We make outdoor kiosks and charging posts, and sell them from a catalogue to campuses, science parks and energy sites. Customers now ask for an automatic docking station for one small inspection drone, to stand by the main entrance.

1. Volume is 120 a year, at a works cost of €25,000 or less.
2. The drone weighs up to 5 kg and has no legs. A 120 mm square upright body hangs under four arms, whose rods span 900 mm. The rotors park within that span, up to 80 mm above the rods.
3. Its battery pack is 60 x 125 x 55 mm, 0.65 kg and 90 Wh, with two 6 mm handling holes in each side. It sits 245 mm below the rods and stands 53 mm out of the body's back. A camera pod, 100 mm wide, ends 365 mm below the rods.
4. It lands up to 70 mm off centre and 15 degrees askew.
5. It must leave again with a full battery within 5 minutes, and fly every 30 minutes, day and night. Whatever carries a pack is rated for 1 kg. Packs charge only between 5 and 45 °C.
6. The site is outdoors, from -25 to +40 °C. The dock opens and shuts in a 10 m/s wind, and its electrics meet IP55.
7. It stands on a 1.5 m square pad, and never reaches outside a 3 m circle or above 2.5 m. It weighs under 350 kg.
8. Supply is 230 V, 16 A. After a mains failure it has one hour to take the drone in and shut.
9. Visitors can walk up to it. It stops when someone is in reach, pushes with no more than 150 N, and can release a trapped person.
10. Opening should be worth stopping to watch.
11. We are a sheet-metal shop with a router and a small mill. Two fitters build each unit. We pay for steel moulds only for pieces smaller than a shoebox.

---

## Five minutes rules out charging in place

Putting 90 Wh into a pack in 5 minutes takes 1.08 kW, twelve times the pack's hourly rate. So the dock changes the pack. A four-channel 480 W charger gives each pack 120 W, which is 45 minutes at full power. With flights every 30 minutes, one spare pack rests for only 30 minutes, two rest for 60 and three for 90. I take three, which leaves time for cooling and for the slow end of the charge. That makes four charging sleeves, one of them empty for the returning pack.

## Catching a drone that has no legs

The arms settle on an open ring with a smooth, level crown at radius 346. A rod reaches 450 from the drone's middle, so 70 mm off centre it still overlaps the crown by 34 mm. A funnel would centre the drone but not turn it square.

Two vee bars therefore close on the body. Friction at the rods is 0.3 x 49 N = 15 N. It acts 206 mm above the bars, so it tips with 3 N m. The drone's weight resists with 49 N x 0.175 m = 8.6 N m.

The pod must clear the deck until the drone is centred, so the ring works in two steps:

- It sinks 79 mm. The pod is then 15 mm over the deck and the pack is 7.5 mm under the bars, which shut on the body.
- It sinks 191 mm more and takes body and pack through a hatch with 3 mm a side. The pack now faces the handler.

The sunk ring also keeps the cover small. With the drone at landing height, a ball round it would need a diameter of about 1.4 m. It is 1.09 m here, with 105 mm free above the rods' tips.

## Opening inside a 3 m circle

| Option | At the brief's limits | Result |
|---|---|---|
| One sliding lid | A 1.1 m lid moves 1.1 m aside and reaches 1.65 m from the middle | Outside the circle |
| Two sliding half lids | Reach 1.1 m | Fits, but has open tracks for leaves and ice, and little to watch |
| Ball in two halves, inside six clear petals | Reaches 1.28 m | Chosen |

The ball shelters the drone. The petals seal nothing. They answer the wish for a show, and cost six actuators.

Petals open first and shut last, because the shells swing into their room. Each petal and each shell has its own braked actuator under the hinge plate, so no linkage has to run round the central well.

Polycarbonate and ASA grow more than aluminium. Each petal is clamped between arm and inner strip through 9 mm holes. The shell's welded frame is bonded in with 2 mm of elastic polyurethane: over 547 mm and 40 K the two differ by 71e-6 x 547 x 40 = 1.6 mm.

## Eight slots over a 230 V cabinet

The cranks pass down through the hinge plate, so its slots open the cabinet's roof. Actuators above the plate would avoid this, but would stand in the rain and in view. A gaiter between plate and crank fails, because crank and rod end travel right through the slot. Instead a rubber boot runs from the plate's underside to each actuator's fixed nose. Crank and rod stay on the wet side, and a hose drains the boot below the floor.

## From drone to sleeve

A lift with 730 mm of travel carries crossed slides and two fingers. Pins in the fingers enter the pack's holes, and a small arm swings in under its nose. The lift's 200 W servo turns a 5 mm lead ball screw: 2π x 0.64 N m x 0.9 / 0.005 m = 720 N.

| Axis | Needed | Available |
|---|---|---|
| Petal, wide open in 10 m/s | 5.5 kg x 0.31 m = 17 N m weight + at most 20 N m wind, on a 50 mm lever: 740 N before friction | 750 N, peak 1500 N |
| Petal, half open in 10 m/s | 13 N m weight + 20 N m wind (0.54 m² x 61 Pa x 1.2 x 0.5 m), on 98 mm: 340 N | 750 N |
| Shell | 60 N m weight + 48 N m wind, on 106 mm: 1,020 N | 1250 N |
| Ring | ring with posts and rods 34 N + drone 49 N | 2 x 150 N |
| Vee bars | 15 N straight on; about 19 N a bar, or 26 N on their bare tips, where the vees' flanks push the body sideways; 93 N to turn it from 15 degrees with a friction of 0.2 on the bars' tape (15 N x 346 mm / (85 mm - 0.2 x 147 mm), where the pushed corners lie 85 mm apart across the push and 147 mm along it) | 100 N, peak 150 N |
| Lift | under 20 kg: 200 N | 720 N |
| Handler X and Y | about 57 N to seat a pack, to be tested | 100 N |
| Support arm | 1 kg x 70 mm = 0.7 N m | 1 N m |

The vees are faced with UHMW-PE tape, 0.5 mm thick and let into the metal. On bare aluminium, with a friction of 0.3, the turn would take 127 N. The bars' steppers are the handler's, and no slide may push with more than 150 N. The turn also bends each pusher's foot with 93 N x 143 mm = 13 N m. Its two M4 screws hold about 7 N m by friction, so the pusher is bonded to carriage and bar with epoxy.

Handler, jaws, bars and shutter share one slide design: folded tray, 12 mm guide, stepper and lead screw. Seven identical carriages serve all of these slides but the handler's Y, which has a longer one. That holds the cost down at 120 docks a year.

## What each family is made of

| Pieces | Material | Process and what it asks |
|---|---|---|
| Floor, skirt, bays, posts | Steel S235 | Laser, fold or saw, then weld; one metal throughout |
| Skins, neck, deck | Aluminium 5052 | Laser, fold or roll; inner bend radius equals thickness |
| Hinge plate, 15 mm | Aluminium 6061 | Routed; threads and dowel holes in a jig |
| Knuckles, levers, pillows, carriages | Aluminium 6061 | Milled |
| Hinge pins | Stainless 303 | Turned |
| Petals; shells and cheeks, 4 mm | PC; ASA | Formed hot over a tool, then routed; no large steel mould |
| Landing ring, 3 mm | Aluminium 5052 | Spun; its curled lip needs a split mandrel |
| Sleeves | PC-ABS V0 | Injection moulded; 0.6 degree draft |
| Boots | EPDM | Pressed in a split mould |

Actuators, motors, guides, screws, bushes, tape, sensors and boxed electrics are bought.

## Power, cables and people

The dock draws 2.9 kW, or 12.6 A. Heater and cooler never run together. Energy chains serve the lift and the handler's two long slides. Cables to the lights, the encoder and the deck rise through grommets in the hinge plate.

Two stop buttons and two scanners under the skirt open a safety relay, which cuts drive power and lets the brakes fall in. A release button drives petals and shells back the way they came.

## Building and servicing it

The fitters weld and coat the base, then fit the electrics. The lift is built on a bench and stood on the floor. The hinge plate, with actuators, boots and sleeves already under it, is lowered over the lift onto two pins. Hinges and neck follow, then skins, deck, cheeks (the two halves of a bowl round the neck), ring, shells and petals.

Breaker and battery switch sit behind a door. Rod ends adjust each petal and shell. A panel taken off later needs new sealant.

## Check against the brief

| Target | Verdict |
|---|---|
| €25,000 at 120 a year | Not costed: parts and the two fitters' hours are to be priced before release; served by the shared slides, hot-formed plastics and small moulds |
| 5 kg drone; rotor room | Met: 83 N on 300 N of lifters; 105 mm against 80 |
| 70 mm and 15 degrees | Met for 70 mm: 34 mm of rod left on the crown. Not yet shown for 15 degrees: 93 of 100 N a bar, within the 150 N allowed against people, rests on assumed friction, which is to be measured; above 100 N the bars need a stronger drive. Squaring from 15 degrees is to be tested |
| 5 minutes | Met on paper: lift 27 s, ring 18 s, bars 9 s, shutter 7 s, handler under 40 s; to be timed |
| Flight every 30 minutes | To be tested; 90 minutes between a pack's flights, 45 of them at full power. The charger keeps to 5 to 45 °C; how long a cold pack waits for that is to be worked out |
| 1 kg pack | Met: 0.7 of 1 N m at the support arm |
| -25 °C | Not yet shown for the cabinet: 6 m² x 5.5 W/m²K x 30 K = 990 W in still air, against a 1200 W heater. The loss in wind is to be worked out, and the skins insulated if it is higher; the drives on the deck stand outside the heated room and are to be tested |
| +40 °C | To be tested, with packs charging in the sun, once the heat is summed against the 400 W cooler |
| IP55 | Missed as drawn: the floor's four 12 mm drains are open, and IP5X admits no 1 mm wire. They need filtered plugs; then to be tested, with the hatch as the other doubtful place |
| 10 m/s wind | Met for the shells' actuators: 1,020 of 1250 N before friction. To be tested for a wide-open petal, where friction takes the load briefly past the rated 750 N and into the peak rating of 1500 N, and for the shells' sway. If the petal stalls, it needs a stronger actuator or a longer lever |
| Pad, circle, height | Met: 1.28 of 1.5 m, 2.57 of 3 m, and 2.25 of 2.5 m in mid-swing |
| 350 kg | Met by estimate: 245 kg; to be weighed |
| 230 V, 16 A | Met: 12.6 A |
| One hour without mains | Met only if charging stops meanwhile: 576 Wh / 240 W = 2.4 h for the electronics, but 0.8 h with the charger's 480 W. The computer must switch that off, which isn't in the model yet |
| Stop, 150 N, release | Provided, but 150 N is missed between arm and hinge plate, and at the ring, whose lifters are rated for 300 N together, with a peak of 500 N, and need a force limit; force and stopping distance to be tested |
| Worth watching | To be judged on the first unit |
| Moulds under shoebox size | Met: only sleeves and boots need steel moulds, the largest piece under 200 x 130 x 75 mm |

Weak spots, all still open:

- A wide-open arm comes within 11 mm of the hinge plate's edge, so hands there depend on the scanners. A limit of 150 N at a petal's tip, 1 m from its hinge, is 750 N here, 0.2 m from it, so the gap needs a protective device of its own before release.
- Seating a pack bends the handler back by an estimated 6 mm. The Y slide has about 8 mm to spare. The bend is to be measured, and the slide lengthened if it takes more.
- Water from a wet drone can fall through the open hatch. A hood over the electrics sheds it to the floor's drains. The sleeves above the hood need a drip guard, unless a trial with a soaked drone leaves them dry.
- With the petals wide open, their boots lean away from the drain, so a few millimetres of rain can stand on the actuators' IP66 seals until the petals close. These boots need a second drain.

Open points, not yet in the model that follows; they hold up its release:

- Hand protection under the six arms: a device that senses a hand in the closing gap, and how far an arm runs on before it stops
- Drain plugs, a second drain for the petals' boots, the ring's force limit, and the charger's switch-off when the mains fails

design.py (build123d, millimetres) builds the pieces and their assembly, and ends with product, the parts list, where each made piece names the folder of its shop programs. Its other words: bodies: what moves as one, the first standing still; joins: how the copies of a body hold; joints: a tree, each at 0 in the pose drawn; stops: copies that meet at the end of a range; loops: pins that close a linkage; couples: gears, screws, belts and cables; cables: drawn only; order: each copy with the way it comes from, and how far; show: about six seconds of the product at work; beside: lies by the product; bends: pressed aside as the other moves; carries: the load of its use; yearly: how many are made in a year; spec: the ratings, loads, sizes and flows of such a product; drives: what moves each axis; tools: tool points with their payload. Part 1 of 6:

FILE: design.py
"""Automatic drone dock: six clear petals and a two-part ball open round a landing ring, which lowers the drone to a handler that changes its battery."""

import math
from collections import defaultdict
from functools import cache

from build123d import *


# The drone is a product of its own. Its upright body hangs through the ring, under four arms whose rods span 900 and lie on the ring's crown,
# up to 70 off its middle and 15 degrees askew; the rotors stay above the ring. The pack stands out of the body's back, where the fingers take it.
# Depths are from the rods: the middle of the pack, and the foot of the camera pod, which is 100 across and 85 long
DRONE_BODY, DRONE_BAY, DRONE_POD = 120, 245, 365
PACK, PACK_OUT = (60, 125, 55), 53
PACK_TAIL = DRONE_BODY / 2 + PACK_OUT

# Pedestal: a square frustum with chamfered corners. Each pair is (half a main side, its distance from the axis).
TOP_Z, TOP = 1000, (260, 490)
WAIST_Z, WAIST = 410, (320, 555)
SKIN_T, SEAM, LIP = 2, 0.9, 28
LIP_SHORT = 1  # the lips run out to the seams
SKIN_GAP, SKIN_GASKET_T, SKIN_GASKET_W = 5, 8, 16  # the edges of floor and bays end so far inside a main panel, and press into its gaskets
LEAN = 10.5
TONGUE_L, TONGUE_FLAT, CREASE_END, TONGUE_R = 827, 100, (165, 792), 80
SKIN_SCREW_IN, PANEL_SCREWS, CORNER_SCREWS = 16, (-140, 140), (-90, 90)
CLEAT_T, CLEAT_W, CLEAT_IN, CLEAT_SCREW = 3, 210, 560, (580, 88)
SCREEN_DOWN, SCREEN, SCREEN_STUDS = 225, (170, 210), (190, 190)
DOOR_DOWN, DOOR, DOOR_LAND = 535, (270, 320), 24
GASKET_T, GASKET_FITTED, GASKET_SPACER_D = 3, 2, 8  # spacers, hinges and lock hold the squeeze at a third
DOOR_PIVOT, DOOR_HINGE_Y, DOOR_OPEN, DOOR_LOCK_AT = (-156, -10), (-26, 104), 100, (92, 0)  # the hinges lie behind the panel, above the bay's roof
LEAF_T, LEAF_STUDS, GOOSE_R, GOOSE_T = 3, ((33, 20), (68, 12)), 50, 4
STOP_HOLE, STOP_AT, CUP_DEEP, CUP_R, CUP_BEND = 22.5, (25, 0), 13, (21, 33, 43), 4  # floor, mouth and flange
HANDLE_AT, HANDLE_SPAN, VENT_AT, VENT_HOLE = (60, 96), 64, (-60, -98), 60
COOLER_STOP_DOWN, COOLER_DOWN, LOUVRE, LOUVRE_PITCH, LOUVRE_ROWS = 200, 480, (105, 9), 20, 7
COOLER_BUTTONS = {"Stop button": 100, "Release button": 145, "Sounder": 190}
COOLER, COOLER_FLANGE, COOLER_STUDS, COOLER_PORT, COOLER_PORT_Y = (260, 400, 130), (304, 420), (282, 390), (236, 150), 95  # air in below and out above
PANEL_STUD, CORNER_STUD, DOOR_STUD, STUD_D = (175, -520), (0, -500), (30, 110), 4  # earth studs

# Base and frame
BASE, PLINTH_Z, FLOOR_Z, FLOOR_T, STEEL_T = (137, 612), 137, 275, 3, 2
RECESS, FOOT_ASIDE = 240, (35, 35, -35, -35)
FOOT_OUT, FOOT_D, FOOT_H, SHOE_Z, SHOE_T, SHOE_W, SHOE_IN = 585, 90, 210, 165, 5, 70, 545
TUBE, TUBE_WALL, TUBE_R = 30, 3, 3
POST_AT, BEAM_L, PAD, PAD_SCREW, DOWEL_D = (190, 440), 1040, (84, 34, 10), 30, 8
DRAIN_OUT, DRAIN_D = 470, 12
HOSE_WAYS = [(460, 215), (222, 402), (-244, 406), (-450, 210), (-222, -402), (244, -406), (375, 205), (-365, -16)]  # of the petals' boots, then the shells'
SCANNER_AT, SCANNER, SCANNER_PCD, SCANNER_WAY = (90, 470), (100, 157), 70, 16  # they look out under the skirt
BAY_OUT, ROOF_OUT = 515, 610
BAY_END, BAY_END_SEAM = 161, 0.4  # a bay's folded end, from the middle of a main side, and its gap under the roof
FLOOR_LEDGE = 5  # the floor's ears pass the bays' ends, for a fillet weld
LINER_OUT, LINER_TOP_W, LINER_FOOT_W, LINER_FOOT_Z = 555, 560, 650, 200
ARCH_Z, ARCH_TOP_W, ARCH_FOOT_W, ARCH_R = 355, 330, 584, 60
SOCKETS, SOCKET_Z, SOCKET_HOLE, SOCKET_SCREWS = (-80, 0), 313, 28, 31
CAP_OUT, CAP_Z = 541, 205
COVER_AT, COVER_TURN, COVER_LONG, COVER_SHORT, COVER_H, COVER_STUB, COVER_RIM = (-320, -413), -45, 500, 234, 215, 55, 12
LATCH_AT, LATCH, LATCH_BOLT = (-5, 78), (96, 56), (24, 4, 15)
HOOK, HOOK_ASIDE = (30, 24, 18), 220  # width, leg and lip

# Hinge plate and hinges
PLATE_T, PLATE_IN = 15, 5
PLATE_Z = TOP_Z + PLATE_T
WELL = [(60, -200), (60, -150), (36, -145), (36, -70), (60, -20), (60, 42), (255, 42), (252, 105), (200, 172), (135, 200), (82, 263)]  # half of the handler's way
CRANK_SLOT, CRANK_TAIL, KERB_W, KERB_H, KERB_BACK, KERB_FRONT = (387, 457, -48, -3), (356, -26), 7, 6, 6, 3
LEVER_SLOT = [(142, -11), (280, -11), (280, 11), (222, 11), (222, 33), (142, 33)]
PETALS, PETAL_PIVOT, PETAL_OPEN, PETAL_MORE = 6, (350, 1062), 31, 31
SHELL_PIVOT, SHELL_OPEN, SHELL_MORE = (262, 1085), 31, 29
PIN_D, PIN_PLAY, PRESS_BORE, BUSH_D, BUSH_L, BUSH_FLANGE, END_PLAY = 16, 0.03, 15.93, 18, 17, 1, 0.2
LEAD_IN, PIN_CHAMFER, LINK_CHAMFER = 0.4, 1, 0.9
SET_SCREW, KNUCKLE_SET_ANGLE, LEVER_SET_ANGLE = (5, 10), -90, -20  # backs up the press fit of each pin
PILLOW_L, PILLOW_W, PILLOW_BASE, PILLOW_R, PILLOW_SCREW = 72, 20, 12, 15, 27
KNUCKLE_W, KNUCKLE_H, KNUCKLE_ARC, KNUCKLE_SCREWS = 50, 27, (1.7, 9.4), ((2.6, 8.4), 14)
PETAL_CRANK, PETAL_CRANK_ANGLE, SHELL_CRANK, SHELL_CRANK_ANGLE, CRANK_TIP = 100, -22, 120, -98, 14
LEVER_W, LEVER_DEEP, LEVER_R, LEVER_SEAT, LEVER_SCREWS = 20, 30, 16, (140.5, 151), (142.5, 148.5)
LEVER_FRONT, LEVER_BACK = [(-28, 56), (26, -1)], [(-19, 3), (-62, 54), (-11, 142)]
EYE_REACH, EYE_BALL_W, EYE_THREAD = 36, 12, 12
SENSOR_FROM, SENSOR_D, SENSOR_L, SENSOR_SHAFT = 114, 22, 73, 6

# Petals: a barrel about a level axis. Angles run outward from straight below that axis.
PETAL_CENTRE, PETAL_R, PETAL_T, PETAL_LAND, PETAL_CROWN, PETAL_MIDDLE, PETAL_SILL = (284, 1757), 662, 4, 56, 400, 52, 420
PETAL_EDGE = [(0.8, 0), (1.1, 70), (3.3, 132), (10, 182), (19, 218), (31, 247), (43, 266), (55, 274), (66, 269), (76, 254), (85, 232), (94, 201), (99.8, 158), (102.6, 100), (103.2, 0)]
ARM_W, ARM_T, ARM_ARC, ARM_CORNER = 110, 12, (1.7, 36.3), 20
STRIP_W, STRIP_T, STRIP_SCREWS = 104, 6, ((15, 24, 33), 36)

# Ball: two halves of twelve gores each. Angles run down from the zenith of the shut ball.
BALL_Z, BALL_R, SHELL_T, GORES, SHELL_LAND, SHELL_CAP, SHELL_GAP = 1677, 547, 4, 12, 2, 3, 3
SHELL_ARCH = (560, 165, 412)  # half chord, and the depths of its ends and its middle under the ball's centre
RIM_FROM, RIM_T, RIM_R, SEAL_T, SEAL_R, RIM_END = 7, 4, 518, 10, (528, 540), 205  # the seals are squeezed by 30% when shut
BAND_FROM, BAND_T, LINING_T, LINING_ARC = 56, 4, 2, 226
RIB_T, RIB_DEEP, RIB_END, RIB_SCREW, WAIST_RIB_DOWN, WAIST_RIB = 10, 28, 138, 135, 150, (24, 6)
BOND_GAP = 2  # a bead of elastic polyurethane, on which the shell grows in the sun
SPINE_W, SPINE_T, SPINE_ARC, SPINE_CORNER = 60, 12, (110, 150.5), 15
BACKING_W, BACKING_T, BACKING_ARC, BACKING_CORNER, BACKING_SCREWS = 50, 6, (111, 130), 10, ((114, 127), 14)

# Core
CHEEK_Z, CHEEK_R, CHEEK_T, CHEEK_GAP, LOBE_TOP, LOBE_R, LOBE_HALF = 1605, 483, 4, 36, 1870, 352, 62
NECK_R, NECK_T, COLLAR_Z, NECK_SCREW_Z = 280, 2, 1185, (1060, 1196)
COLLAR_GAP, NICHE_FROM, NICHE_TOP, NICHE_GAP = 3, 130, 1257, 0.5  # the bowl drains between its collar and the neck
LIGHT, LIGHT_Z, LIGHT_ARC, LIGHT_FEED = (8, 12), 1025, 156, 30
CORE_POST_D, CORE_POST_ANGLES = 25, (52, 128, 232, 308)
CORE_POST_R = NECK_R - NECK_T - CORE_POST_D / 2
DECK_Z, DECK_T, DECK_R, DECK_TONGUE = 1625, 4, 400, (240, 470)
HATCH, HATCH_R, NOTCH_W, NOTCH_BACK = DRONE_BODY + 6, 6, PACK[0] + 12, PACK_TAIL + 6  # the body goes through with 3 to spare, and its pack through the notch with 6
SHUTTER_T, SHUTTER_LAP, SHUTTER_GAP, SHUTTER_SLIDE_X, SHUTTER_SLIDE_OUT, SHUTTER_TAB = 3, 10, 0.3, -106, 242, 36
DECK_FITTINGS, FITTING_THREAD = {"Camera": (105, -165), "Antenna": (185, -165), "Gland": (105, -225)}, 16
LEDGE_W, LEDGE_T, LEDGE_FROM, LEDGE_SCREW = 220, 8, 430, (70, 448)
RING_Z, RING_T, RING_R, RING_BELLY, RING_LIP, RING_CURL = 2020, 3, (278, 368), 42, 22, 135  # a round belly under a rolled lip
RING_H, LAMP, LAMP_ANGLES = RING_BELLY + RING_LIP, (4, 30), (-36, -30)
RING_TRAVEL, RING_NOSE, RING_FLANGE_PCD, RING_POST_D, RING_POST_AT = 270, 95, 46, 16, (300, 86)

# The ring sinks in two steps. The first, of 79, leaves the pod 15 over the deck and the whole pack under the open bars, which then shut on the body above it.
# The second takes body and pack on down, away from the bars and through the hatch, until the pack's top is 24 under the deck
POD_CLEAR = 15
CENTRING_DROP = RING_Z + RING_H - DRONE_POD - POD_CLEAR - DECK_Z
SWAP_Z = RING_Z + RING_H - RING_TRAVEL - DRONE_BAY

# Each petal and each shell has an actuator of its own, which swings between two hangers
PETAL_TRUNNION, SHELL_TRUNNION, ACTUATOR_NOSE, NOSE_D = 420, 318, 25, 32
TRUNNION_W = {"Petal": 75, "Shell": 50}  # a petal's is the ISO 15552 trunnion with 16 mm pins, whose hangers stand beside its boot's frame
TRUNNION_Z, HANGER_W, HANGER_SCREW, HANGER_CHAMFER = 900, 40, 12, 0.6

# A drained boot closes each slot from below, from the hinge plate to its actuator's nose. A mouth is (near, far, left, right) on the plate
BOOT_MOUTH = {"Petal": (CRANK_TAIL[0], 452, *CRANK_SLOT[2:]), "Shell": (LEVER_SLOT[-1][0], 278, -20, LEVER_SLOT[-1][1])}
BOOT_SCREWS = {"Petal": [(364, 10), (448, 10), (364, -61), (440, -61)], "Shell": [(129, 30), (266, 46), (155, -33), (266, -33)]}
BOOT_WALL, BOOT_CORNER, BOOT_LAND, BOOT_GRIP = 2, 8, 8.5, 0.2
BEAD_OUT, BEAD_H = 6.5, 0.7  # spacers as thick as the flange hold the squeeze under the bead at a quarter
BELLOWS, BELLOWS_DRIFT, FOLDS, FOLD_PITCH, FOLD_DEEP, CRANK_ROOM = (62, 34), 0.5, 3, 10, 4, (35, 28)  # the crank's room begins so far over the nose, and reaches so far aside
BOOT_NECK_L, SPOUT_OUT, CLIP_BAND, CLIP_EAR = 10, 32, (7, 0.6), (3, 6)
BOOT_FRAME_T, BOOT_FRAME_PLAY, BOOT_FRAME_EAR, EAR_ROOT = 8, 0.5, 6.5, 2
HOSE_D, HOSE_TAIL, HOSE_FERRULE, HOSE_GROMMET = 12, (10, 7.5, 8), (14, 24), (16, 21, 2)  # tail: outside, bore, length; grommet: hole, rim, lip

# Lift's screw drive and the ring's guides
GUIDE_BUSH, GUIDE_BUSH_SCREWS = (28, 70, 6), (31, 22)  # LMH16L
BRACKET_T, BRACKET_W, TOP_BRACKET_W = 12, 56, 44
BALL_SCREW_D, BALL_LEAD, BALL_NUT, BALL_NUT_PCD, NUT_FLOAT, NUT_PAD_T = 16, 5, (28, 42, 48, 10), 38, 1, 2
SUPPORT_D, SUPPORT_PCD, SUPPORT_FLANGE = 36, 44, 10  # FK12 fixed support
LANTERN_D, LANTERN_L, LANTERN_TOP, LANTERN_PLAY, LANTERN_CHAMFER, KEY_HOLE = 82, 64, 14, 0.03, 0.5, 25
SERVO_SIDE, SERVO_PILOT, SERVO_PCD, SERVO_FLANGE, SERVO_SHAFT, SERVO_L = 60, 50, 70, 8, 14, 123  # 60 mm servo flange

# Lift
LIFT_LOW, LIFT_TRAVEL, LIFT_DRAWN, LIFT_SCREW_Y, LIFT_BRACKET_Z, BUFFER = 570, 730, 80, 180, 500, (15, 30)
COLUMN_Y, COLUMN_W, COLUMN_T, COLUMN_WINDOWS = 248, 150, 15, (640, 850, 1150)
LIFT_RAIL_X, LIFT_RAIL_Z, LIFT_RAIL_L, LIFT_RAIL_SCREWS, LIFT_GUIDE_H = 55, 390, 940, (20, 80, 320, 500, 740, 920), 28
SHELF_T, SHELF_BEND, SHELF_W, SHELF_DROP, LIFT_BLOCKS, LIFT_BLOCK_SCREWS = 5, 8, 340, 145, (42, 112), 26
COLUMN_TOP = LIFT_LOW + LIFT_TRAVEL + BUFFER[1]
COLUMN_FOOT_SCREWS, COLUMN_SCREW, TOP_BRACKET_SCREW = (-50, 0, 50), 18, 12

# Energy chains
CHAIN_END, CHAIN_END_SCREW, CHAIN_FLOOR, CHAIN_AXIS = (20, 14, 8), 6, 2.4, 5
LIFT_CHAIN_Z, LIFT_CHAIN_Y, SHELF_TAB, X_CHAIN_AT, Y_CHAIN_AT = 940, 184, (20, 45), (39, 156), (36, 52)

# Slides: one family of tray, 12 mm guide and lead screw stepper. Along a slide, +x points to its motor
TRAY_T, TRAY_W, TRAY_H, TRAY_FAR_H, SLIDE_AXIS, SLIDE_END, SLIDE_SIDE, SLIDE_LEAD = 4, 46, 52, 42, 31, 10, 16, 4
CARRIAGE, CARRIAGE_Z, BLOCK_SCREWS, CARRIAGE_SCREWS, SIDE_SCREWS, LEAD_NUT_PCD = (46, 48, 28), 17, 20, 36, (6, 22), 16
SLIDE_H = CARRIAGE_Z + CARRIAGE[2]
STEPPER_SCREWS, STEPPER_PILOT, STEPPER_L = 31, 22, 48  # NEMA 17
X_TRAVEL, Y_TRAVEL, BAR_TRAVEL, SHUTTER_TRAVEL, JAW_OPEN = 320, 170, 140, 200, 52
X_RAILS, Y_BLOCKS = (0, -49), (-CARRIAGE[0] / 2, CARRIAGE[0] / 2)  # two rails and two blocks take the moment of the pull on a pack
X_AT_Y, Y_AT_Y, BAR_SLIDE_OUT, X_MOUNT, BAR_MOUNT = 74, 8, 247, (-160, -60, 60, 160), (120, 30)
Y_DRAWN, BAR_DRAWN, JAW_DRAWN = -53, 40, 46
X_HALF, Y_HALF, BAR_HALF, SHUTTER_HALF, JAW_HALF = (reach + CARRIAGE[0] / 2 + SLIDE_END for reach in (X_TRAVEL / 2, Y_TRAVEL / 2 + Y_BLOCKS[1], BAR_TRAVEL / 2, SHUTTER_TRAVEL / 2, JAW_OPEN))
X_RAIL_SCREWS, Y_RAIL_SCREWS, JAW_RAIL_SCREWS, BAR_RAIL_SCREWS, SHUTTER_RAIL_SCREWS = (-150, -50, 50, 150), (-125, 25, 125), (-75, 0, 75), (-40, 10, 85), (-65, 10, 110)
BAR_T, BAR_W, BAR_Z, BAR_REACH, BAR_VEE, BAR_SCREW = 8, 25, 170, 119, (57, 89), 8  # open, the bars leave a circle of 396 clear, and stand inside the lowered ring
BAR_TAPE_T, BAR_TAPED = 0.5, 0.9  # the tape covers so much of a vee's flanks, and ends before their round tips
PUSHER_T, PUSHER_W, PUSHER_IN, PUSHER_R = 12, 28, 73, 12
SLIDE_COVER_H, SLIDE_COVER_SHORT, SLIDE_COVER_OUT, SLIDE_COVER_FOOT, SLIDE_COVER_SCREW_IN = 60, 3, 30, 18, 23
FINGER, FINGER_FOOT, FINGER_BACK, FINGER_TOE, FINGER_KNEE, FINGER_FOOT_SCREW, PACK_OVER_JAW = (10, 40, 168), 6, 46, 26, 50, 14, 125
GRIP_PIN, GRIP_PIN_SPAN, GRIP_PIN_PLAY, GRIP_LEAD_IN = (6, 14), 26, 0.15, 1
FINGER_SCREWS, WRIST_AT, WRIST_PLATE_T, WRIST_SCREWS, HORN_OUT, HORN_SCREW = (78, 104), (38, 95), 3, (10, 48), 16, 7
REST_T, REST_W, REST_R, REST_L = 2, 12, 70, 24

# Magazine
SLEEVES, SLEEVE_L, SLEEVE_WALL, SLEEVE_PLAY, SLEEVE_BACK_Y, SLEEVE_EAR, PLUG = (65, 155), 75, 3.5, 0.3, -100, 40, (32, 14)
SLEEVE_BACK, SLEEVE_DRAFT, CATCH_AT, CATCH_W, CATCH_IN, CATCH_ARM, CATCH_SLOT, CATCH_WAY = 3, 0.6, 59, 16, 1.3, (20, 42), 2, (26, 5)
SLEEVE_FILLET, SHUT_OFF, SLEEVE_GATE, GATE_RELIEF = 1.5, 3.5, 18, 8  # the gate's scar lies in a hole of the rack
KEY_RIB, KEY_RIB_X, KEY_RIB_SHORT = (3, 3), 18, 3  # stops a pack that is upside down or tail first
LIFT_SPARE = 5  # the places of the sleeves are taught, a few millimetres inside each travel
PACK_OVER_SHELF = 3 * SLIDE_H + PACK_OVER_JAW + PACK[2] / 2
PACK_Z = LIFT_LOW + LIFT_SPARE + PACK_OVER_SHELF
RACK_T, RACK_W, RACK_LIP, RACK_SCREW = 4, 134, 36, 45

# Electrics: a boxed unit is (length, width, height), with an ear at both ends
PANEL_T, PANEL_OUTLINE, PANEL_SPACER, EAR, EAR_T = 5, [(-320, -320), (350, -320), (475, -232), (475, 118), (-320, 118)], 10, 12, 2
PANEL_Z = FLOOR_Z + PANEL_SPACER + PANEL_T
PANEL_FEET = [(-305, -305), (-305, 105), (305, -305), (460, -220), (460, 106)]
UNITS = {  # size and place on the electrical plate
    "Power supply": ((278, 127, 84), (-140, -240)), "UPS module": ((160, 80, 70), (190, -240)), "Drive hub": ((220, 60, 50), (-160, -125)),
    "Servo driver": ((118, 34, 76), (-160, -45)), "Charger": ((200, 100, 50), (-170, 55)), "Router": ((100, 80, 28), (25, 55)),
    "Computer": ((150, 110, 45), (195, 50)), "Drone radio": ((90, 60, 28), (0, -40)),
}
BACKUP, BACKUP_AT = (260, 130, 110), (0, 345)
HEATER, HEATER_AT = (168, 145, 120), (-250, 230)
DIN_AT, DIN_L, DIN_SCREW = (420, -50), 330, 156  # 35 mm mounting rail, a hand's length behind the door
BOARD, BOARD_AT, BOARD_SCREWS, BOARD_SPACER = (130, 90, 1.6), (150, -90), (120, 80), 10
HOOD_X, HOOD_Y, HOOD_Z, HOOD_LIP, HOOD_POST_D = (-340, 495), (-340, 132), 535, 20, 12
HOOD_POSTS = [(x, y) for x in (-305, 335) for y in (-280, 70)]

PITCH = {3: 0.5, 4: 0.7, 5: 0.8, 6: 1, 8: 1.25, 10: 1.5, 20: 2.5}
CLEAR = {3: 3.4, 4: 4.5, 5: 5.5, 6: 6.6, 8: 9, 10: 11, 20: 21}
CLINCH = {3: (4.2, 6.3, 1.5), 4: (5.4, 7.9, 2), 5: (6.4, 8.7, 2), 6: (8.7, 11, 4)}  # shank, body, height
UP, DOWN = (Align.CENTER, Align.CENTER, Align.MIN), (Align.CENTER, Align.CENTER, Align.MAX)


def sin(degrees):
    return math.sin(math.radians(degrees))


def cos(degrees):
    return math.cos(math.radians(degrees))


def tan(degrees):
    return math.tan(math.radians(degrees))


def polar(r, degrees):
    return r * cos(degrees), r * sin(degrees)


def corners(a, b):
    """The corners of a centred rectangle."""
    return [(x, y) for x in (-a / 2, a / 2) for y in (-b / 2, b / 2)]


def on_circle(pcd):
    """Four places on a bolt circle, on the diagonals."""
    return [polar(pcd / 2, 45 + 90 * k) for k in range(4)]


def octagon(half, out):
    return [(out, -half), (out, half), (half, out), (-half, out), (-out, half), (-out, -half), (-half, -out), (half, -out)]


def both_sides(half):
    """An outline from its half at +x."""
    return [*half, *[(-x, y) for x, y in reversed(half) if x]]


def facing(point, normal):
    return Plane(point, z_dir=normal).location


def from_above(points, z):
    return [Pos(x, y, z) for x, y in points]


def from_below(points, z):
    return [Pos(x, y, z) * Rot(180, 0, 0) for x, y in points]


def radial(r, angles, sides, inside=False):
    """Places on a cylinder about y; they face away from its axis, or toward it if inside."""
    return [Rot(0, a, 0) * Pos(0, y, r) * Rot(180 * inside, 0, 0) for a in angles for y in sides]


def drill(places, d, depth):
    """Holes into the face under each place."""
    with Locations(*places), Locations((0, 0, 0.5)):
        Cylinder(d / 2, depth + 0.5, align=DOWN, mode=Mode.SUBTRACT)


def tap(places, size, depth):
    """Blind threads, drilled three pitches deeper."""
    drill(places, size, depth)
    drill(places, round(size - PITCH[size] + 0.01, 1), depth + 3 * PITCH[size])


def countersink(places, size, depth):
    """Through holes for ISO 10642 heads."""
    head = 2.24 * size / 2
    drill(places, CLEAR[size], depth)
    with Locations(*places), Locations((0, 0, 0.5)):
        Cone(size / 2, head + 0.5, head + 0.5 - size / 2, align=DOWN, mode=Mode.SUBTRACT)


def setback(t, angle=90, r=None):
    """From the outer corner of a bend to its start; the inner radius is one thickness unless it is given."""
    return (t + (r or t)) * tan(abs(angle) / 2)


def flange(base, a, b, angle, t, outline, r=None):
    """A flange bent from the edge a-b of a sheet that lies on the plane base, with its metal to the left; a positive angle folds up.
    outline is the length of its flat, or its free corners as (along the edge, away from it)."""
    start, end = base.from_local_coords(a), base.from_local_coords(b)
    along, up, width = (end - start).normalized(), base.z_dir, (end - start).length
    away = along.cross(up)
    axis = Axis(start + up * (t + (r or t) if angle > 0 else -(r or t)), -along if angle > 0 else along)
    free = outline if isinstance(outline, list) else [(width, outline), (0, outline)]
    bend = Solid.revolve(Face(Wire.make_polygon([start, end, end + up * t, start + up * t])), abs(angle), axis)
    leg = Solid.extrude(Face(Wire.make_polygon([start, end, *(start + along * s + away * n for s, n in free)])), up * t)
    return [bend, leg.rotate(axis, abs(angle))]


def tube_section():
    with BuildSketch() as section:
        RectangleRounded(TUBE, TUBE, TUBE_R)
        Rectangle(TUBE - 2 * TUBE_WALL, TUBE - 2 * TUBE_WALL, mode=Mode.SUBTRACT)
    return section.sketch


def rolled_strip(r, t, width, arc, corner):
    """A strip rolled about y to the inner radius r, from one angle to another off +z; the corners of its first end are round."""
    with BuildPart() as strip:
        with BuildSketch(Plane(Rot(0, arc[0], 0) * Plane.YZ.location)):
            with Locations((0, r + t / 2)):
                Rectangle(width, t)
        revolve(axis=Axis.Y, revolution_arc=arc[1] - arc[0])
        first = Vector(sin(arc[0]), 0, cos(arc[0]))
        fillet(strip.edges().filter_by(GeomType.LINE).filter_by(Axis((0, 0, 0), first)), corner)
    return strip.part


# ---------------------------------------------------------------- base and frame

PANEL_CLEAT_SCREWS = [(CLEAT_SCREW[0], side * CLEAT_SCREW[1]) for side in (-1, 1)]
POSTS = corners(2 * POST_AT[0], 2 * POST_AT[1])
DIAGONAL_TOP, DIAGONAL_WAIST = (sum(pair) * cos(45) for pair in (TOP, WAIST))
ROOF_SCREWS = [(DIAGONAL_WAIST - SKIN_SCREW_IN - 2, y) for y in CORNER_SCREWS]
ROOF_Z = WAIST_Z - STEEL_T / 2


def sealing_edge(z):
    """How far floor and bays reach toward a main panel at a height."""
    return TOP[1] + (TOP_Z - z) * tan(LEAN) - (SKIN_T + SKIN_GAP) / cos(LEAN)


def ears(size, at=(0, 0), across=False):
    """The two fixing holes of a boxed unit."""
    reach = (size[0] + EAR) / 2
    return [(at[0] + (0 if across else side * reach), at[1] + (side * reach if across else 0)) for side in (-1, 1)]


FLOOR_UNIT_SCREWS = [*ears(BACKUP, BACKUP_AT), *ears(HEATER, HEATER_AT, True)]
EARTH_AT, BOND_AT, PLATE_BOND_AT = (130, -365), (470, 150), (70, -420)
SCANNERS = [(side * SCANNER_AT[0], side * SCANNER_AT[1]) for side in (-1, 1)]
SCANNER_FIXINGS = [(x + a, y + b) for x, y in SCANNERS for a, b in on_circle(SCANNER_PCD)]
BONDS = [(BOND_AT[0] * cos(a) - BOND_AT[1] * sin(a), BOND_AT[0] * sin(a) + BOND_AT[1] * cos(a)) for a in range(0, 360, 90)]
FLOOR_NUTS = [*PANEL_FEET, *FLOOR_UNIT_SCREWS, EARTH_AT, *BONDS]


@cache
def make_floor():
    with BuildPart() as floor:
        with BuildSketch():
            Polygon(*octagon(*BASE), align=None)
            with PolarLocations(0, 2, angular_range=180):
                Rectangle(2 * sealing_edge(FLOOR_Z), 2 * (BAY_END + FLOOR_LEDGE))
            with PolarLocations(DRAIN_OUT, 4, 45):
                Circle(DRAIN_D / 2, mode=Mode.SUBTRACT)
            with Locations(*HOSE_WAYS):
                Circle(HOSE_GROMMET[0] / 2, mode=Mode.SUBTRACT)
            with PolarLocations(0, 4), Locations(*PANEL_CLEAT_SCREWS):
                Circle(CLEAR[6] / 2, mode=Mode.SUBTRACT)
            with Locations(*[(x, COLUMN_Y + COLUMN_T / 2) for x in COLUMN_FOOT_SCREWS]):
                Circle(CLEAR[8] / 2, mode=Mode.SUBTRACT)
            with Locations(*SCANNERS):
                Circle(SCANNER_WAY / 2, mode=Mode.SUBTRACT)
            with Locations(*SCANNER_FIXINGS):
                Circle(CLEAR[5] / 2, mode=Mode.SUBTRACT)
        extrude(amount=-FLOOR_T)
        drill(from_above(FLOOR_NUTS, 0), CLINCH[4][0], FLOOR_T)
    return floor.part


def plinth(folds):
    """A quarter of the black skirt under the floor. It runs along one side, then folds as (angle, length of the flat)."""
    height, start = FLOOR_Z - FLOOR_T - PLINTH_Z, BASE[0] - setback(STEEL_T, 45)
    face = Plane((BASE[1], 0, 0), x_dir=(0, 1, 0), z_dir=(-1, 0, 0))
    with BuildPart() as skirt:
        with BuildSketch(face):
            Polygon((1 - BASE[0], -height), (start, -height), (start, 0), (1 - BASE[0], 0), align=None)
        extrude(amount=STEEL_T)
        for angle, length in folds:
            add(flange(face, (start, -height), (start, 0), angle, STEEL_T, length))
            axis = Axis(face.from_local_coords((start, 0, 2 * STEEL_T if angle > 0 else -STEEL_T)), (0, 0, 1))
            face, start = Plane(Pos(axis.position) * Rot(0, 0, angle) * Pos(-axis.position) * face.location), start + length
    return skirt.part


@cache
def make_plinth():
    return plinth([(45, (BASE[1] - BASE[0]) / cos(45) - setback(STEEL_T, 45) - 1)])


@cache
def make_recessed_plinth():
    stub, wall = (RECESS - BASE[0]) / cos(45) - 2 * setback(STEEL_T, 45), sum(BASE) - 2 * RECESS - setback(STEEL_T, 45) - STEEL_T
    return plinth([(45, stub), (45, wall), (-90, wall), (45, stub + setback(STEEL_T, 45) - 1)])


@cache
def make_beam():
    with BuildPart() as beam:
        extrude(tube_section(), BEAM_L / 2, both=True)
    return beam.part


@cache
def make_shoe():
    """Takes the stem of a levelling foot between two nuts."""
    heel, toe = SHOE_IN + setback(SHOE_T) - FOOT_OUT, BASE[1] - STEEL_T - FOOT_OUT
    with BuildPart() as shoe:
        with BuildSketch():
            with Locations(((heel + toe) / 2, 0)):
                Rectangle(toe - heel, SHOE_W)
        extrude(amount=SHOE_T)
        add(flange(Plane.XY, (heel, SHOE_W / 2), (heel, -SHOE_W / 2), 90, SHOE_T, FLOOR_Z - FLOOR_T - SHOE_Z - setback(SHOE_T)))
        drill([Pos(0, 0, SHOE_T)], CLEAR[20], SHOE_T)
    return shoe.part


@cache
def make_post():
    with BuildPart() as post:
        extrude(tube_section(), TOP_Z - PAD[2] - FLOOR_Z)
    return post.part


@cache
def make_post_pad():
    with BuildPart() as pad:
        with BuildSketch():
            RectangleRounded(PAD[0], PAD[1], 4)
        extrude(amount=-PAD[2])
        drill(from_above([(-PAD_SCREW, 0), (PAD_SCREW, 0)], 0), 10, PAD[2])
        drill([Pos()], DOWEL_D - 0.03, PAD[2])
    return pad.part


def bay(sockets):
    """Back wall and roof of the recess under a corner; x points outward. The wall's ends fold out to the main panels, and are welded tight to roof and floor."""
    bend, height = BAY_OUT - STEEL_T + setback(STEEL_T), WAIST_Z - FLOOR_Z - setback(STEEL_T)
    inside = BAY_END - STEEL_T / 2
    knee = (BAY_OUT - STEEL_T) / cos(45) - inside
    half = (knee - inside) * cos(45) - setback(STEEL_T, 45)
    tip, wing = Vector(sealing_edge(ROOF_Z), inside, ROOF_Z), Plane(PANEL_FACE.location * INSIDE_WING).offset(-SKIN_GAP)
    edge = [tip, wing.intersect(Axis(tip, (0, 1, 0))), wing.intersect(Axis((*polar(ROOF_OUT, 45), ROOF_Z), (1, -1, 0)))]
    roof = both_sides([(half, bend), (bend - inside / cos(45), bend), *[((p.X - p.Y) * cos(45), (p.X + p.Y) * cos(45)) for p in edge]])
    back, top = Plane((BAY_OUT - STEEL_T, 0, FLOOR_Z), x_dir=(0, 1, 0), z_dir=(1, 0, 0)), WAIST_Z - STEEL_T - BAY_END_SEAM - FLOOR_Z
    reach = lambda up: sealing_edge(FLOOR_Z + up) - knee - setback(STEEL_T, 45)
    with BuildPart() as part:
        with BuildSketch(Plane.XY.offset(WAIST_Z - STEEL_T)):
            Polygon(*[(x, y) for y, x in reversed(roof)], align=None)
            with Locations(*ROOF_SCREWS):
                Circle(CLEAR[5] / 2, mode=Mode.SUBTRACT)
        extrude(amount=STEEL_T, dir=(0, 0, 1))
        add(flange(Plane.XY.offset(WAIST_Z - STEEL_T), (bend, half), (bend, -half), -90, STEEL_T, height))
        end = flange(back, (half, 0), (half, height), 45, STEEL_T, [(top, 2 * STEEL_T), (top, reach(top)), (0, reach(0))])
        add([*end, *(solid.mirror(Plane.XZ) for solid in end)])
        for y in sockets:
            wall = facing((BAY_OUT, y, SOCKET_Z), (1, 0, 0))
            drill([wall], SOCKET_HOLE, STEEL_T)
            drill([wall * Pos(*p) for p in corners(SOCKET_SCREWS, SOCKET_SCREWS)], CLINCH[3][0], STEEL_T)
    return part.part


@cache
def make_bay():
    return bay(())


@cache
def make_socket_bay():
    return bay(SOCKETS)


@cache
def make_arch_liner():
    top = WAIST_Z - STEEL_T
    with BuildPart() as liner:
        with BuildSketch() as outline:
            Polygon(*both_sides([(ARCH_TOP_W / 2, ARCH_Z), (ARCH_FOOT_W / 2, LINER_FOOT_Z), (LINER_FOOT_W / 2, LINER_FOOT_Z), (LINER_TOP_W / 2, top)]), align=None)
            fillet(outline.vertices().group_by(Axis.Y)[1], ARCH_R)
            fillet(outline.vertices().group_by(Axis.Y)[0], 6)
        extrude(amount=STEEL_T, dir=(0, 0, -1))
    return liner.part


@cache
def make_service_cover():
    under, inset = Plane.XY.offset(COVER_RIM - STEEL_T), setback(STEEL_T)
    outline = both_sides([(COVER_LONG / 2, inset), (COVER_LONG / 2, COVER_STUB), (COVER_SHORT / 2, COVER_H - inset)])
    with BuildPart() as cover:
        with BuildSketch(under):
            Polygon(*outline, align=None)
            with Locations(LATCH_AT):
                RectangleRounded(*LATCH, 4, mode=Mode.SUBTRACT)
        extrude(amount=STEEL_T)
        add(flange(under, outline[-1], outline[0], -90, STEEL_T, COVER_RIM - inset))
        add(flange(under, outline[2], outline[3], -90, STEEL_T, COVER_RIM - inset))
    return cover.part


@cache
def make_cover_hook():
    """The cover stands in two of these under the skirt; a third, under the floor, is its latch's keeper. The lip's outer face is x = 0."""
    width, leg, lip = HOOK
    heel = -setback(STEEL_T)
    with BuildPart() as hook:
        with BuildSketch():
            with Locations((heel, 0)):
                Rectangle(leg + heel, width, align=(Align.MAX, Align.CENTER))
        extrude(amount=STEEL_T)
        add(flange(Plane.XY, (heel, -width / 2), (heel, width / 2), 90, STEEL_T, lip + heel))
    return hook.part


# ---------------------------------------------------------------- skins

# A main panel is drawn from the middle of its top edge: x across, y up its face, z outward.
PANEL_FACE = Plane((TOP[1], 0, TOP_Z), x_dir=(0, 1, 0), z_dir=(cos(LEAN), 0, sin(LEAN)))
PANEL_LIP_SCREWS = [(TOP[1] - SKIN_SCREW_IN, y) for y in PANEL_SCREWS]
CORNER_LEAN = math.degrees(math.atan2(DIAGONAL_WAIST - DIAGONAL_TOP, TOP_Z - WAIST_Z))
CORNER_FACE = Plane((DIAGONAL_TOP, 0, TOP_Z), x_dir=(0, 1, 0), z_dir=(cos(CORNER_LEAN), 0, sin(CORNER_LEAN)))
CORNER_LIP_SCREWS = [(DIAGONAL_TOP - SKIN_SCREW_IN - 2, y) for y in CORNER_SCREWS]
INSIDE_SKIN = Plane.XY.offset(-SKIN_T)

# The right wing is creased from CREASE_FOOT to CREASE_HEAD. On its inside, y runs up the crease and x toward its tip at the waist.
CREASE_FOOT, CREASE_HEAD = Vector(CREASE_END[0], -CREASE_END[1]), Vector(TOP[0] - 4, -setback(SKIN_T, 90 - LEAN))
UP_CREASE = (CREASE_HEAD - CREASE_FOOT).normalized()
AT_CREASE = Plane(CREASE_FOOT, x_dir=UP_CREASE.cross(Vector(0, 0, 1)))
WAIST_CORNER = AT_CREASE.to_local_coords(PANEL_FACE.to_local_coords(Vector(WAIST[1], WAIST[0], WAIST_Z)))
CREASE = math.degrees(math.atan2(-WAIST_CORNER.Z, WAIST_CORNER.X))
WING_TIP = Vector(math.hypot(WAIST_CORNER.X, WAIST_CORNER.Z) - SEAM - setback(SKIN_T, CREASE), WAIST_CORNER.Y)
INSIDE_WING = AT_CREASE.location * Pos(0, 0, -2 * SKIN_T) * Rot(0, CREASE, 0) * Pos(0, 0, SKIN_T)


def mitred(width, depth):
    """The free corners of a lip that meets its neighbours at the octagon's corners."""
    return [(width - depth * tan(22.5), depth), (depth * tan(22.5), depth)]


def on_skin(face, places):
    return [face.location.inverse() * p for p in places]


DOOR_HINGES = [(DOOR_PIVOT[0], y) for y in DOOR_HINGE_Y]


def leaf_studs(leaf):
    """The holes in a door hinge's fixed (0) or moving (1) leaf."""
    out, aside = LEAF_STUDS[leaf]
    return [(out, -aside), (out, aside)]


def hinge_studs(leaf):
    return [(x + a, y + b) for x, y in DOOR_HINGES for a, b in leaf_studs(leaf)]


@cache
def main_panel():
    """A flat face that runs down into a round tongue, with a creased wing at each side and a lip under the hinge plate."""
    head, foot = CREASE_HEAD, CREASE_FOOT
    top, lip = head.Y, head.X - LIP_SHORT
    wing = [((head - foot).length, 1.5), (WING_TIP.Y, WING_TIP.X), (2, 1.5)]
    with BuildPart() as panel:
        with BuildSketch(INSIDE_SKIN):
            with BuildLine():
                Polyline((0, top), head, foot)
                RadiusArc(foot, (TONGUE_FLAT, -TONGUE_L), TONGUE_R)
                Line((TONGUE_FLAT, -TONGUE_L), (0, -TONGUE_L))
                mirror(about=Plane.YZ)
            make_face()
        extrude(amount=SKIN_T, dir=(0, 0, 1))
        right = flange(INSIDE_SKIN, foot, head, -CREASE, SKIN_T, wing)
        add([*right, *(solid.mirror(Plane.YZ) for solid in right)])
        add(flange(INSIDE_SKIN, (lip, top), (-lip, top), LEAN - 90, SKIN_T, mitred(2 * lip, LIP + top)))
        drill(on_skin(PANEL_FACE, from_above(PANEL_LIP_SCREWS, TOP_Z)), CLINCH[5][0], SKIN_T)
        drill(from_above([PANEL_STUD], 0), STUD_D, SKIN_T)
    return panel.part


@cache
def make_front_panel():
    return main_panel()


@cache
def make_door_panel():
    with BuildPart() as panel:
        add(main_panel())
        with BuildSketch():
            with Locations((0, -SCREEN_DOWN)):
                RectangleRounded(SCREEN[0] + 0.6, SCREEN[1] + 0.6, 8)
                with GridLocations(*SCREEN_STUDS, 2, 2):
                    Circle(STUD_D / 2)
            with Locations((0, -DOOR_DOWN)):
                RectangleRounded(DOOR[0] - 2 * DOOR_LAND, DOOR[1] - 2 * DOOR_LAND, 12)
                with Locations(*hinge_studs(0)):
                    Circle(STUD_D / 2)
        extrude(amount=-SKIN_T, mode=Mode.SUBTRACT)
    return panel.part


@cache
def make_cooler_panel():
    with BuildPart() as panel:
        add(main_panel())
        with BuildSketch():
            with Locations((0, -COOLER_DOWN)):
                with GridLocations(LOUVRE[0] + 15, 2 * COOLER_PORT_Y, 2, 2), GridLocations(0, LOUVRE_PITCH, 1, LOUVRE_ROWS):
                    SlotOverall(*LOUVRE)
                with GridLocations(*COOLER_STUDS, 2, 2):
                    Circle(STUD_D / 2)
            with Locations(*[(x, -COOLER_STOP_DOWN) for x in COOLER_BUTTONS.values()]):
                Circle(STOP_HOLE / 2)
        extrude(amount=-SKIN_T, mode=Mode.SUBTRACT)
    return panel.part


@cache
def make_corner_panel():
    top = -setback(SKIN_T, 90 - CORNER_LEAN)
    low = setback(SKIN_T, 90 + CORNER_LEAN) - (TOP_Z - WAIST_Z) / cos(CORNER_LEAN)
    top_half, low_half = ((out - half) * cos(45) - SEAM for half, out in (TOP, WAIST))
    top_lip, low_lip = top_half - LIP_SHORT, low_half - LIP_SHORT
    with BuildPart() as panel:
        with BuildSketch(INSIDE_SKIN):
            Polygon(*both_sides([(low_half, low), (top_half, top)]), align=None)
        extrude(amount=SKIN_T)
        add(flange(INSIDE_SKIN, (top_lip, top), (-top_lip, top), CORNER_LEAN - 90, SKIN_T, mitred(2 * top_lip, LIP + 2 + top)))
        add(flange(INSIDE_SKIN, (-low_lip, low), (low_lip, low), -CORNER_LEAN - 90, SKIN_T, LIP))
        drill(on_skin(CORNER_FACE, [*from_above(CORNER_LIP_SCREWS, TOP_Z), *from_below(ROOF_SCREWS, WAIST_Z)]), CLINCH[5][0], SKIN_T)
        drill(from_above([CORNER_STUD], 0), STUD_D, SKIN_T)
    return panel.part


@cache
def make_panel_cleat():
    """Welded inside a tongue, and screwed to the floor from below."""
    heel = TOP[1] + (TOP_Z - FLOOR_Z) * tan(LEAN) - SKIN_T / cos(LEAN) - setback(CLEAT_T, 90 + LEAN)
    with BuildPart() as cleat:
        with BuildSketch():
            with Locations(((CLEAT_IN + heel) / 2, 0)):
                Rectangle(heel - CLEAT_IN, CLEAT_W)
            with Locations(*PANEL_CLEAT_SCREWS):
                Circle(CLINCH[6][0] / 2, mode=Mode.SUBTRACT)
        extrude(amount=CLEAT_T)
        add(flange(Plane.XY, (heel, -CLEAT_W / 2), (heel, CLEAT_W / 2), 90 + LEAN, CLEAT_T, 30))
    return cleat.part


HANDLE_SCREWS = [(HANDLE_AT[0], HANDLE_AT[1] + side * HANDLE_SPAN / 2) for side in (-1, 1)]


@cache
def make_door():
    with BuildPart() as door:
        with BuildSketch():
            RectangleRounded(*DOOR, 14)
            with Locations(*HANDLE_SCREWS):
                Circle(CLEAR[5] / 2, mode=Mode.SUBTRACT)
            for places, d in (([VENT_AT], VENT_HOLE), ([DOOR_STUD, *hinge_studs(1)], STUD_D), ([DOOR_LOCK_AT], STOP_HOLE), ([STOP_AT], 2 * CUP_R[1] + CUP_BEND)):
                with Locations(*places):
                    Circle(d / 2, mode=Mode.SUBTRACT)
        extrude(amount=SKIN_T)
    return door.part


def cup_line(start):
    """The hollow side of the stop button's cup as (r, z), from a radius on its floor."""
    floor, mouth, rim = CUP_R
    with BuildLine() as line:
        FilletPolyline((start, 0), (floor, 0), (mouth, CUP_DEEP - SKIN_T), (rim, CUP_DEEP - SKIN_T), radius=CUP_BEND + SKIN_T)
    return line.wire()


@cache
def make_stop_cup():
    """Welded behind the door, it sinks the stop button until only the crown of its head stands out."""
    with BuildPart() as cup:
        with BuildSketch(Plane.XZ):
            with BuildLine():
                add(cup_line(STOP_HOLE / 2))
                offset(amount=SKIN_T, side=Side.RIGHT)
            make_face()
        revolve(axis=Axis.Z)
    return cup.part

@cache
def make_door_gasket():
    with BuildPart() as gasket:
        with BuildSketch():
            RectangleRounded(DOOR[0] - 2, DOOR[1] - 2, 13)
            RectangleRounded(DOOR[0] - 2 * DOOR_LAND, DOOR[1] - 2 * DOOR_LAND, 12, mode=Mode.SUBTRACT)
        extrude(amount=GASKET_T)
    return gasket.part


@cache
def make_cooler_gasket():
    """Keeps the cooler's outside air from the cabinet, and its exhaust from its intake."""
    with BuildPart() as gasket:
        with BuildSketch():
            RectangleRounded(*COOLER_FLANGE, 8)
            with GridLocations(0, 2 * COOLER_PORT_Y, 1, 2):
                RectangleRounded(*COOLER_PORT, 8, mode=Mode.SUBTRACT)
            with GridLocations(*COOLER_STUDS, 2, 2):
                Circle(GASKET_SPACER_D / 2 + 0.25, mode=Mode.SUBTRACT)
        extrude(amount=GASKET_T)
    return gasket.part


@cache
def make_tongue_gasket():
    """Soft closed-cell EPDM, drawn as it lies in a main panel: from the cleat along the floor's edge, up a bay's end, and along its roof to the crease."""
    low, high = (PANEL_FACE.to_local_coords(Vector(sealing_edge(z), 0, z)).Y for z in (FLOOR_Z, ROOF_Z))
    half = SKIN_GASKET_W / 2
    crease = lambda y: (CREASE_FOOT.X + (y - CREASE_FOOT.Y) * UP_CREASE.X / UP_CREASE.Y, y)
    side = lambda out: [(CLEAT_W / 2, low - out), (BAY_END + out, low - out), (BAY_END + out, high - out), crease(high - out)]
    with BuildPart() as gasket:
        with BuildSketch():
            Polygon(*side(half), *reversed(side(-half)), align=None)
        extrude(amount=SKIN_GASKET_T)
    return gasket.part


@cache
def make_wing_gasket():
    """Butts on the tongue's gasket, and follows a bay's roof across the wing to the foot of the seam."""
    wing = Plane(PANEL_FACE.location * INSIDE_WING).offset(-SKIN_GAP)
    roof = lambda x: (ROOF_Z - wing.origin.Z - x * wing.x_dir.Z) / wing.y_dir.Z
    half, end = SKIN_GASKET_W / 2, WING_TIP.X - SKIN_T
    with BuildPart() as gasket:
        with BuildSketch():
            Polygon(*[(x, roof(x) + up) for x, up in ((0, -half), (end - half, -half), (end, 0), (end, half), (0, half))], align=None)
        extrude(amount=SKIN_GASKET_T)
    return gasket.part


# ---------------------------------------------------------------- hinge plate and hinges

SIDES = [Rot(0, 0, 90 * k) for k in range(4)]  # right, back, left, front
CORNERS = [Rot(0, 0, 45 + 90 * k) for k in range(4)]  # the last is at the front right
PETAL_SIDES = [Rot(0, 0, 360 / PETALS * k) for k in range(PETALS)]  # the last is at the front right
SHELL_SIDES = SIDES[::2]
PETAL_EYE_Y, SHELL_EYE_Y = -(KNUCKLE_W + EYE_BALL_W) / 2, (LEVER_W + EYE_BALL_W) / 2
TRUNNION_AT = {"Petal": Pos(PETAL_TRUNNION, PETAL_EYE_Y, 0), "Shell": Pos(SHELL_TRUNNION, SHELL_EYE_Y, 0)}
DRIVE_SIDES = [*(("Petal", side) for side in PETAL_SIDES), *(("Shell", side) for side in SHELL_SIDES)]
TRUNNIONS = [side * TRUNNION_AT[kind] for kind, side in DRIVE_SIDES]
CORE_POSTS = [polar(CORE_POST_R, a) for a in CORE_POST_ANGLES]
PAD_SCREWS = [(x + side * PAD_SCREW, y) for x, y in POSTS for side in (-1, 1)]
DOWELS = POSTS[::3]
RACKS = [side * sum(SLEEVES) / 2 for side in (-1, 1)]
RACK_FIXINGS = [(x + side * RACK_SCREW, SLEEVE_BACK_Y - RACK_LIP + 10) for x in RACKS for side in (-1, 1)]
SENSOR_FIXINGS = [(PETAL_PIVOT[0] + x, 22 - SENSOR_FROM) for x in (-14, 14)]
LIGHT_WAYS, SENSOR_WAY, WAY_D = [polar(NECK_R + 40, a) for a in (LIGHT_FEED, LIGHT_FEED + 180)], (PETAL_PIVOT[0], -SENSOR_FROM - SENSOR_L - 26), 11
CABLE_WAYS = [*from_above([*LIGHT_WAYS, *DECK_FITTINGS.values()], PLATE_T), PETAL_SIDES[-1] * Pos(*SENSOR_WAY, PLATE_T)]
COLUMN_TOP_SCREWS = [(-COLUMN_SCREW, TOP_Z + PLATE_T / 2), (COLUMN_SCREW, TOP_Z + PLATE_T / 2)]


def pillow_offset(hub_width):
    return hub_width / 2 + END_PLAY + BUSH_FLANGE + PILLOW_W / 2


def pillow_screws(pivot, hub_width):
    return [(pivot[0] + x, y) for x, y in corners(2 * PILLOW_SCREW, 2 * pillow_offset(hub_width))]


HANGER_FIXINGS = {kind: corners(2 * HANGER_SCREW, 2 * pillow_offset(width)) for kind, width in TRUNNION_W.items()}


def crank_slot():
    (near, far, left, right), (tail, tail_side) = CRANK_SLOT, CRANK_TAIL
    return [(tail, right), (tail, tail_side), (near, tail_side), (near, left), (far, left), (far, right)]


@cache
def make_hinge_plate():
    """The black top of the pedestal; it carries the flower above and the eight actuators below."""
    with BuildPart() as plate:
        with BuildSketch() as outline:
            Polygon(*octagon(TOP[0] - PLATE_IN * tan(22.5), TOP[1] - PLATE_IN), align=None)
            Polygon(*both_sides(WELL), align=None, mode=Mode.SUBTRACT)
            with PolarLocations(0, PETALS):
                Polygon(*crank_slot(), align=None, mode=Mode.SUBTRACT)
            with PolarLocations(0, 2):
                Polygon(*LEVER_SLOT, align=None, mode=Mode.SUBTRACT)
            fillet(outline.vertices(), 7)
        extrude(amount=PLATE_T, dir=(0, 0, 1))
        drill([side * p for side in PETAL_SIDES for p in from_above(pillow_screws(PETAL_PIVOT, KNUCKLE_W), PLATE_T)], 6, PLATE_T)
        drill([side * p for side in SHELL_SIDES for p in from_above(pillow_screws(SHELL_PIVOT, LEVER_W), PLATE_T)], 6, PLATE_T)
        drill([PETAL_SIDES[-1] * p for p in from_above(SENSOR_FIXINGS, PLATE_T)], 5, PLATE_T)
        drill(CABLE_WAYS, WAY_D, PLATE_T)
        tap([*from_below([PLATE_BOND_AT], 0), *(side * p for kind, side in DRIVE_SIDES for p in from_below(BOOT_SCREWS[kind], 0))], 4, 9)
        drill(from_above(RACK_FIXINGS, PLATE_T), 6, PLATE_T)
        drill(from_above(CORE_POSTS, PLATE_T), CLEAR[8], PLATE_T)
        drill(from_above(PAD_SCREWS, PLATE_T), CLEAR[10], PLATE_T)
        drill(from_above(DOWELS, PLATE_T), DOWEL_D + 0.03, PLATE_T)
        countersink([side * TRUNNION_AT[kind] * p for kind, side in DRIVE_SIDES for p in from_above(HANGER_FIXINGS[kind], PLATE_T)], 6, PLATE_T)
        countersink([side * p for side in SIDES for p in from_above(PANEL_LIP_SCREWS, PLATE_T)], 5, PLATE_T)
        countersink([side * p for side in CORNERS for p in from_above(CORNER_LIP_SCREWS, PLATE_T)], 5, PLATE_T)
        tap([facing((x, COLUMN_Y + COLUMN_T, z - TOP_Z), (0, -1, 0)) for x, z in COLUMN_TOP_SCREWS], 6, 17)
    return plate.part


@cache
def make_slot_kerb():
    """Keeps the rain that runs over the hinge plate out of a crank's slot; its ends butt on a pillow."""
    _, end, left, right = CRANK_SLOT
    near, far = CRANK_TAIL[0] - KERB_BACK, end + KERB_FRONT  # room for the crank as it swings
    with BuildPart() as kerb:
        with BuildSketch():
            with Locations(((near + far) / 2, (left + right) / 2)):
                RectangleRounded(far - near + 2 * KERB_W, right - left + 2 * KERB_W, 2 * KERB_W)
                RectangleRounded(far - near, right - left, KERB_W, mode=Mode.SUBTRACT)
            with Locations((PETAL_PIVOT[0], -pillow_offset(KNUCKLE_W))):
                Rectangle(PILLOW_L + 0.4, PILLOW_W + 0.8, mode=Mode.SUBTRACT)
        extrude(amount=KERB_H)
    return kerb.part


@cache
def make_neck_sill():
    """Bridges the gap between the neck's halves, round a shell's pillows."""
    reach, half = SHELL_PIVOT[0] + PILLOW_L / 2 + 2, CHEEK_GAP + 1
    with BuildPart() as sill:
        with BuildSketch():
            RectangleRounded(2 * (reach + KERB_W), 2 * (half + KERB_W), KERB_W + 2)
            RectangleRounded(2 * reach, 2 * half, 2, mode=Mode.SUBTRACT)
            Circle(NECK_R + 0.2, mode=Mode.SUBTRACT)
            split(bisect_by=Plane.YZ)
        extrude(amount=KERB_H)
    return sill.part


def set_screw_at(angle, out):
    """A place that faces outward from a hub's axis, which is y."""
    return Rot(0, 90 - angle, 0) * Pos(0, 0, out)


def pillow(height):
    """Bearing block with its bore on z; y is up."""
    with BuildPart() as block:
        with BuildSketch() as outline:
            with Locations((0, PILLOW_BASE / 2 - height)):
                Rectangle(PILLOW_L, PILLOW_BASE)
            Rectangle(2 * PILLOW_R, height - 1, align=(Align.CENTER, Align.MAX))
            Circle(PILLOW_R)
            fillet([v for v in outline.vertices().group_by(Axis.Y)[1] if abs(v.X) < PILLOW_SCREW], 6)
            Circle(BUSH_D / 2, mode=Mode.SUBTRACT)
        extrude(amount=PILLOW_W / 2, both=True)
        chamfer(block.edges().filter_by(GeomType.CIRCLE).filter_by(lambda e: abs(e.radius - BUSH_D / 2) < 0.01), LEAD_IN)
        drill([facing((x, PILLOW_BASE - height, 0), (0, 1, 0)) for x in (-PILLOW_SCREW, PILLOW_SCREW)], CLEAR[6], PILLOW_BASE)
    return block.part


@cache
def make_petal_pillow():
    return pillow(PETAL_PIVOT[1] - PLATE_Z)


@cache
def make_shell_pillow():
    return pillow(SHELL_PIVOT[1] - PLATE_Z)


def hinge_pin(hub_width, socket=False):
    """16 h8 pin, pressed through its hub."""
    with BuildPart() as pin:
        Cylinder((PIN_D - PIN_PLAY) / 2, 2 * pillow_offset(hub_width) + PILLOW_W)
        chamfer(pin.edges().filter_by(GeomType.CIRCLE), PIN_CHAMFER)
        if socket:
            drill([Pos(0, 0, pin.vertices().sort_by(Axis.Z)[-1].Z)], SENSOR_SHAFT + 0.03, 16)
    return pin.part


@cache
def make_petal_pin():
    return hinge_pin(KNUCKLE_W, socket=True)


@cache
def make_shell_pin():
    return hinge_pin(LEVER_W)


BARREL = Vector(*PETAL_CENTRE) - Vector(*PETAL_PIVOT)
PETAL_TIP = polar(PETAL_CRANK, PETAL_CRANK_ANGLE)
KNUCKLE_FIXINGS = ([180 - a for a in KNUCKLE_SCREWS[0]], (-KNUCKLE_SCREWS[1], KNUCKLE_SCREWS[1]))
STRIP_FIXINGS = ([180 - a for a in STRIP_SCREWS[0]], (-STRIP_SCREWS[1], STRIP_SCREWS[1]))


@cache
def make_knuckle():
    """Hub of a petal: a curved seat for the arm, and a thinner crank for the link."""
    seat = PETAL_R + ARM_T
    spot = lambda r, angle: BARREL + Vector(*polar(r, angle - 90))
    tail, nose = KNUCKLE_ARC
    with BuildPart() as knuckle:
        with BuildSketch(Plane.XZ):
            with BuildLine():
                RadiusArc(spot(seat, tail), spot(seat, nose), -seat)
                Polyline(spot(seat, nose), spot(seat + KNUCKLE_H, nose), (18, -19), (-18, -19), spot(seat + KNUCKLE_H, tail), spot(seat, tail))
            make_face()
        extrude(amount=KNUCKLE_W / 2, both=True)
        with BuildSketch(Plane.XZ.offset(EYE_BALL_W / 2)) as crank:
            side = Vector(*polar(CRANK_TIP, PETAL_CRANK_ANGLE + 90))
            Polygon((-18, -19), Vector(*PETAL_TIP) - side, Vector(*PETAL_TIP) + side, spot(seat, nose), (0, 0), align=None)
            with Locations(PETAL_TIP):
                Circle(CRANK_TIP)
            fillet(crank.vertices().sort_by_distance(Vector(*PETAL_TIP) + side)[0], 12)
        extrude(amount=(KNUCKLE_W - EYE_BALL_W) / 2, dir=(0, -1, 0))
        drill([facing((0, KNUCKLE_W / 2, 0), (0, 1, 0))], PRESS_BORE, KNUCKLE_W)
        drill([set_screw_at(KNUCKLE_SET_ANGLE, 19)], SET_SCREW[0], 19)
        drill([facing((PETAL_TIP[0], -EYE_BALL_W / 2, PETAL_TIP[1]), (0, 1, 0))], 8, KNUCKLE_W)
        tap([Pos(BARREL.X, 0, BARREL.Y) * p for p in radial(seat, *KNUCKLE_FIXINGS, inside=True)], 6, 15.5)
    return knuckle.part


BALL = Vector(-SHELL_PIVOT[0], BALL_Z - SHELL_PIVOT[1])
LAND_R = BALL_R - SHELL_LAND
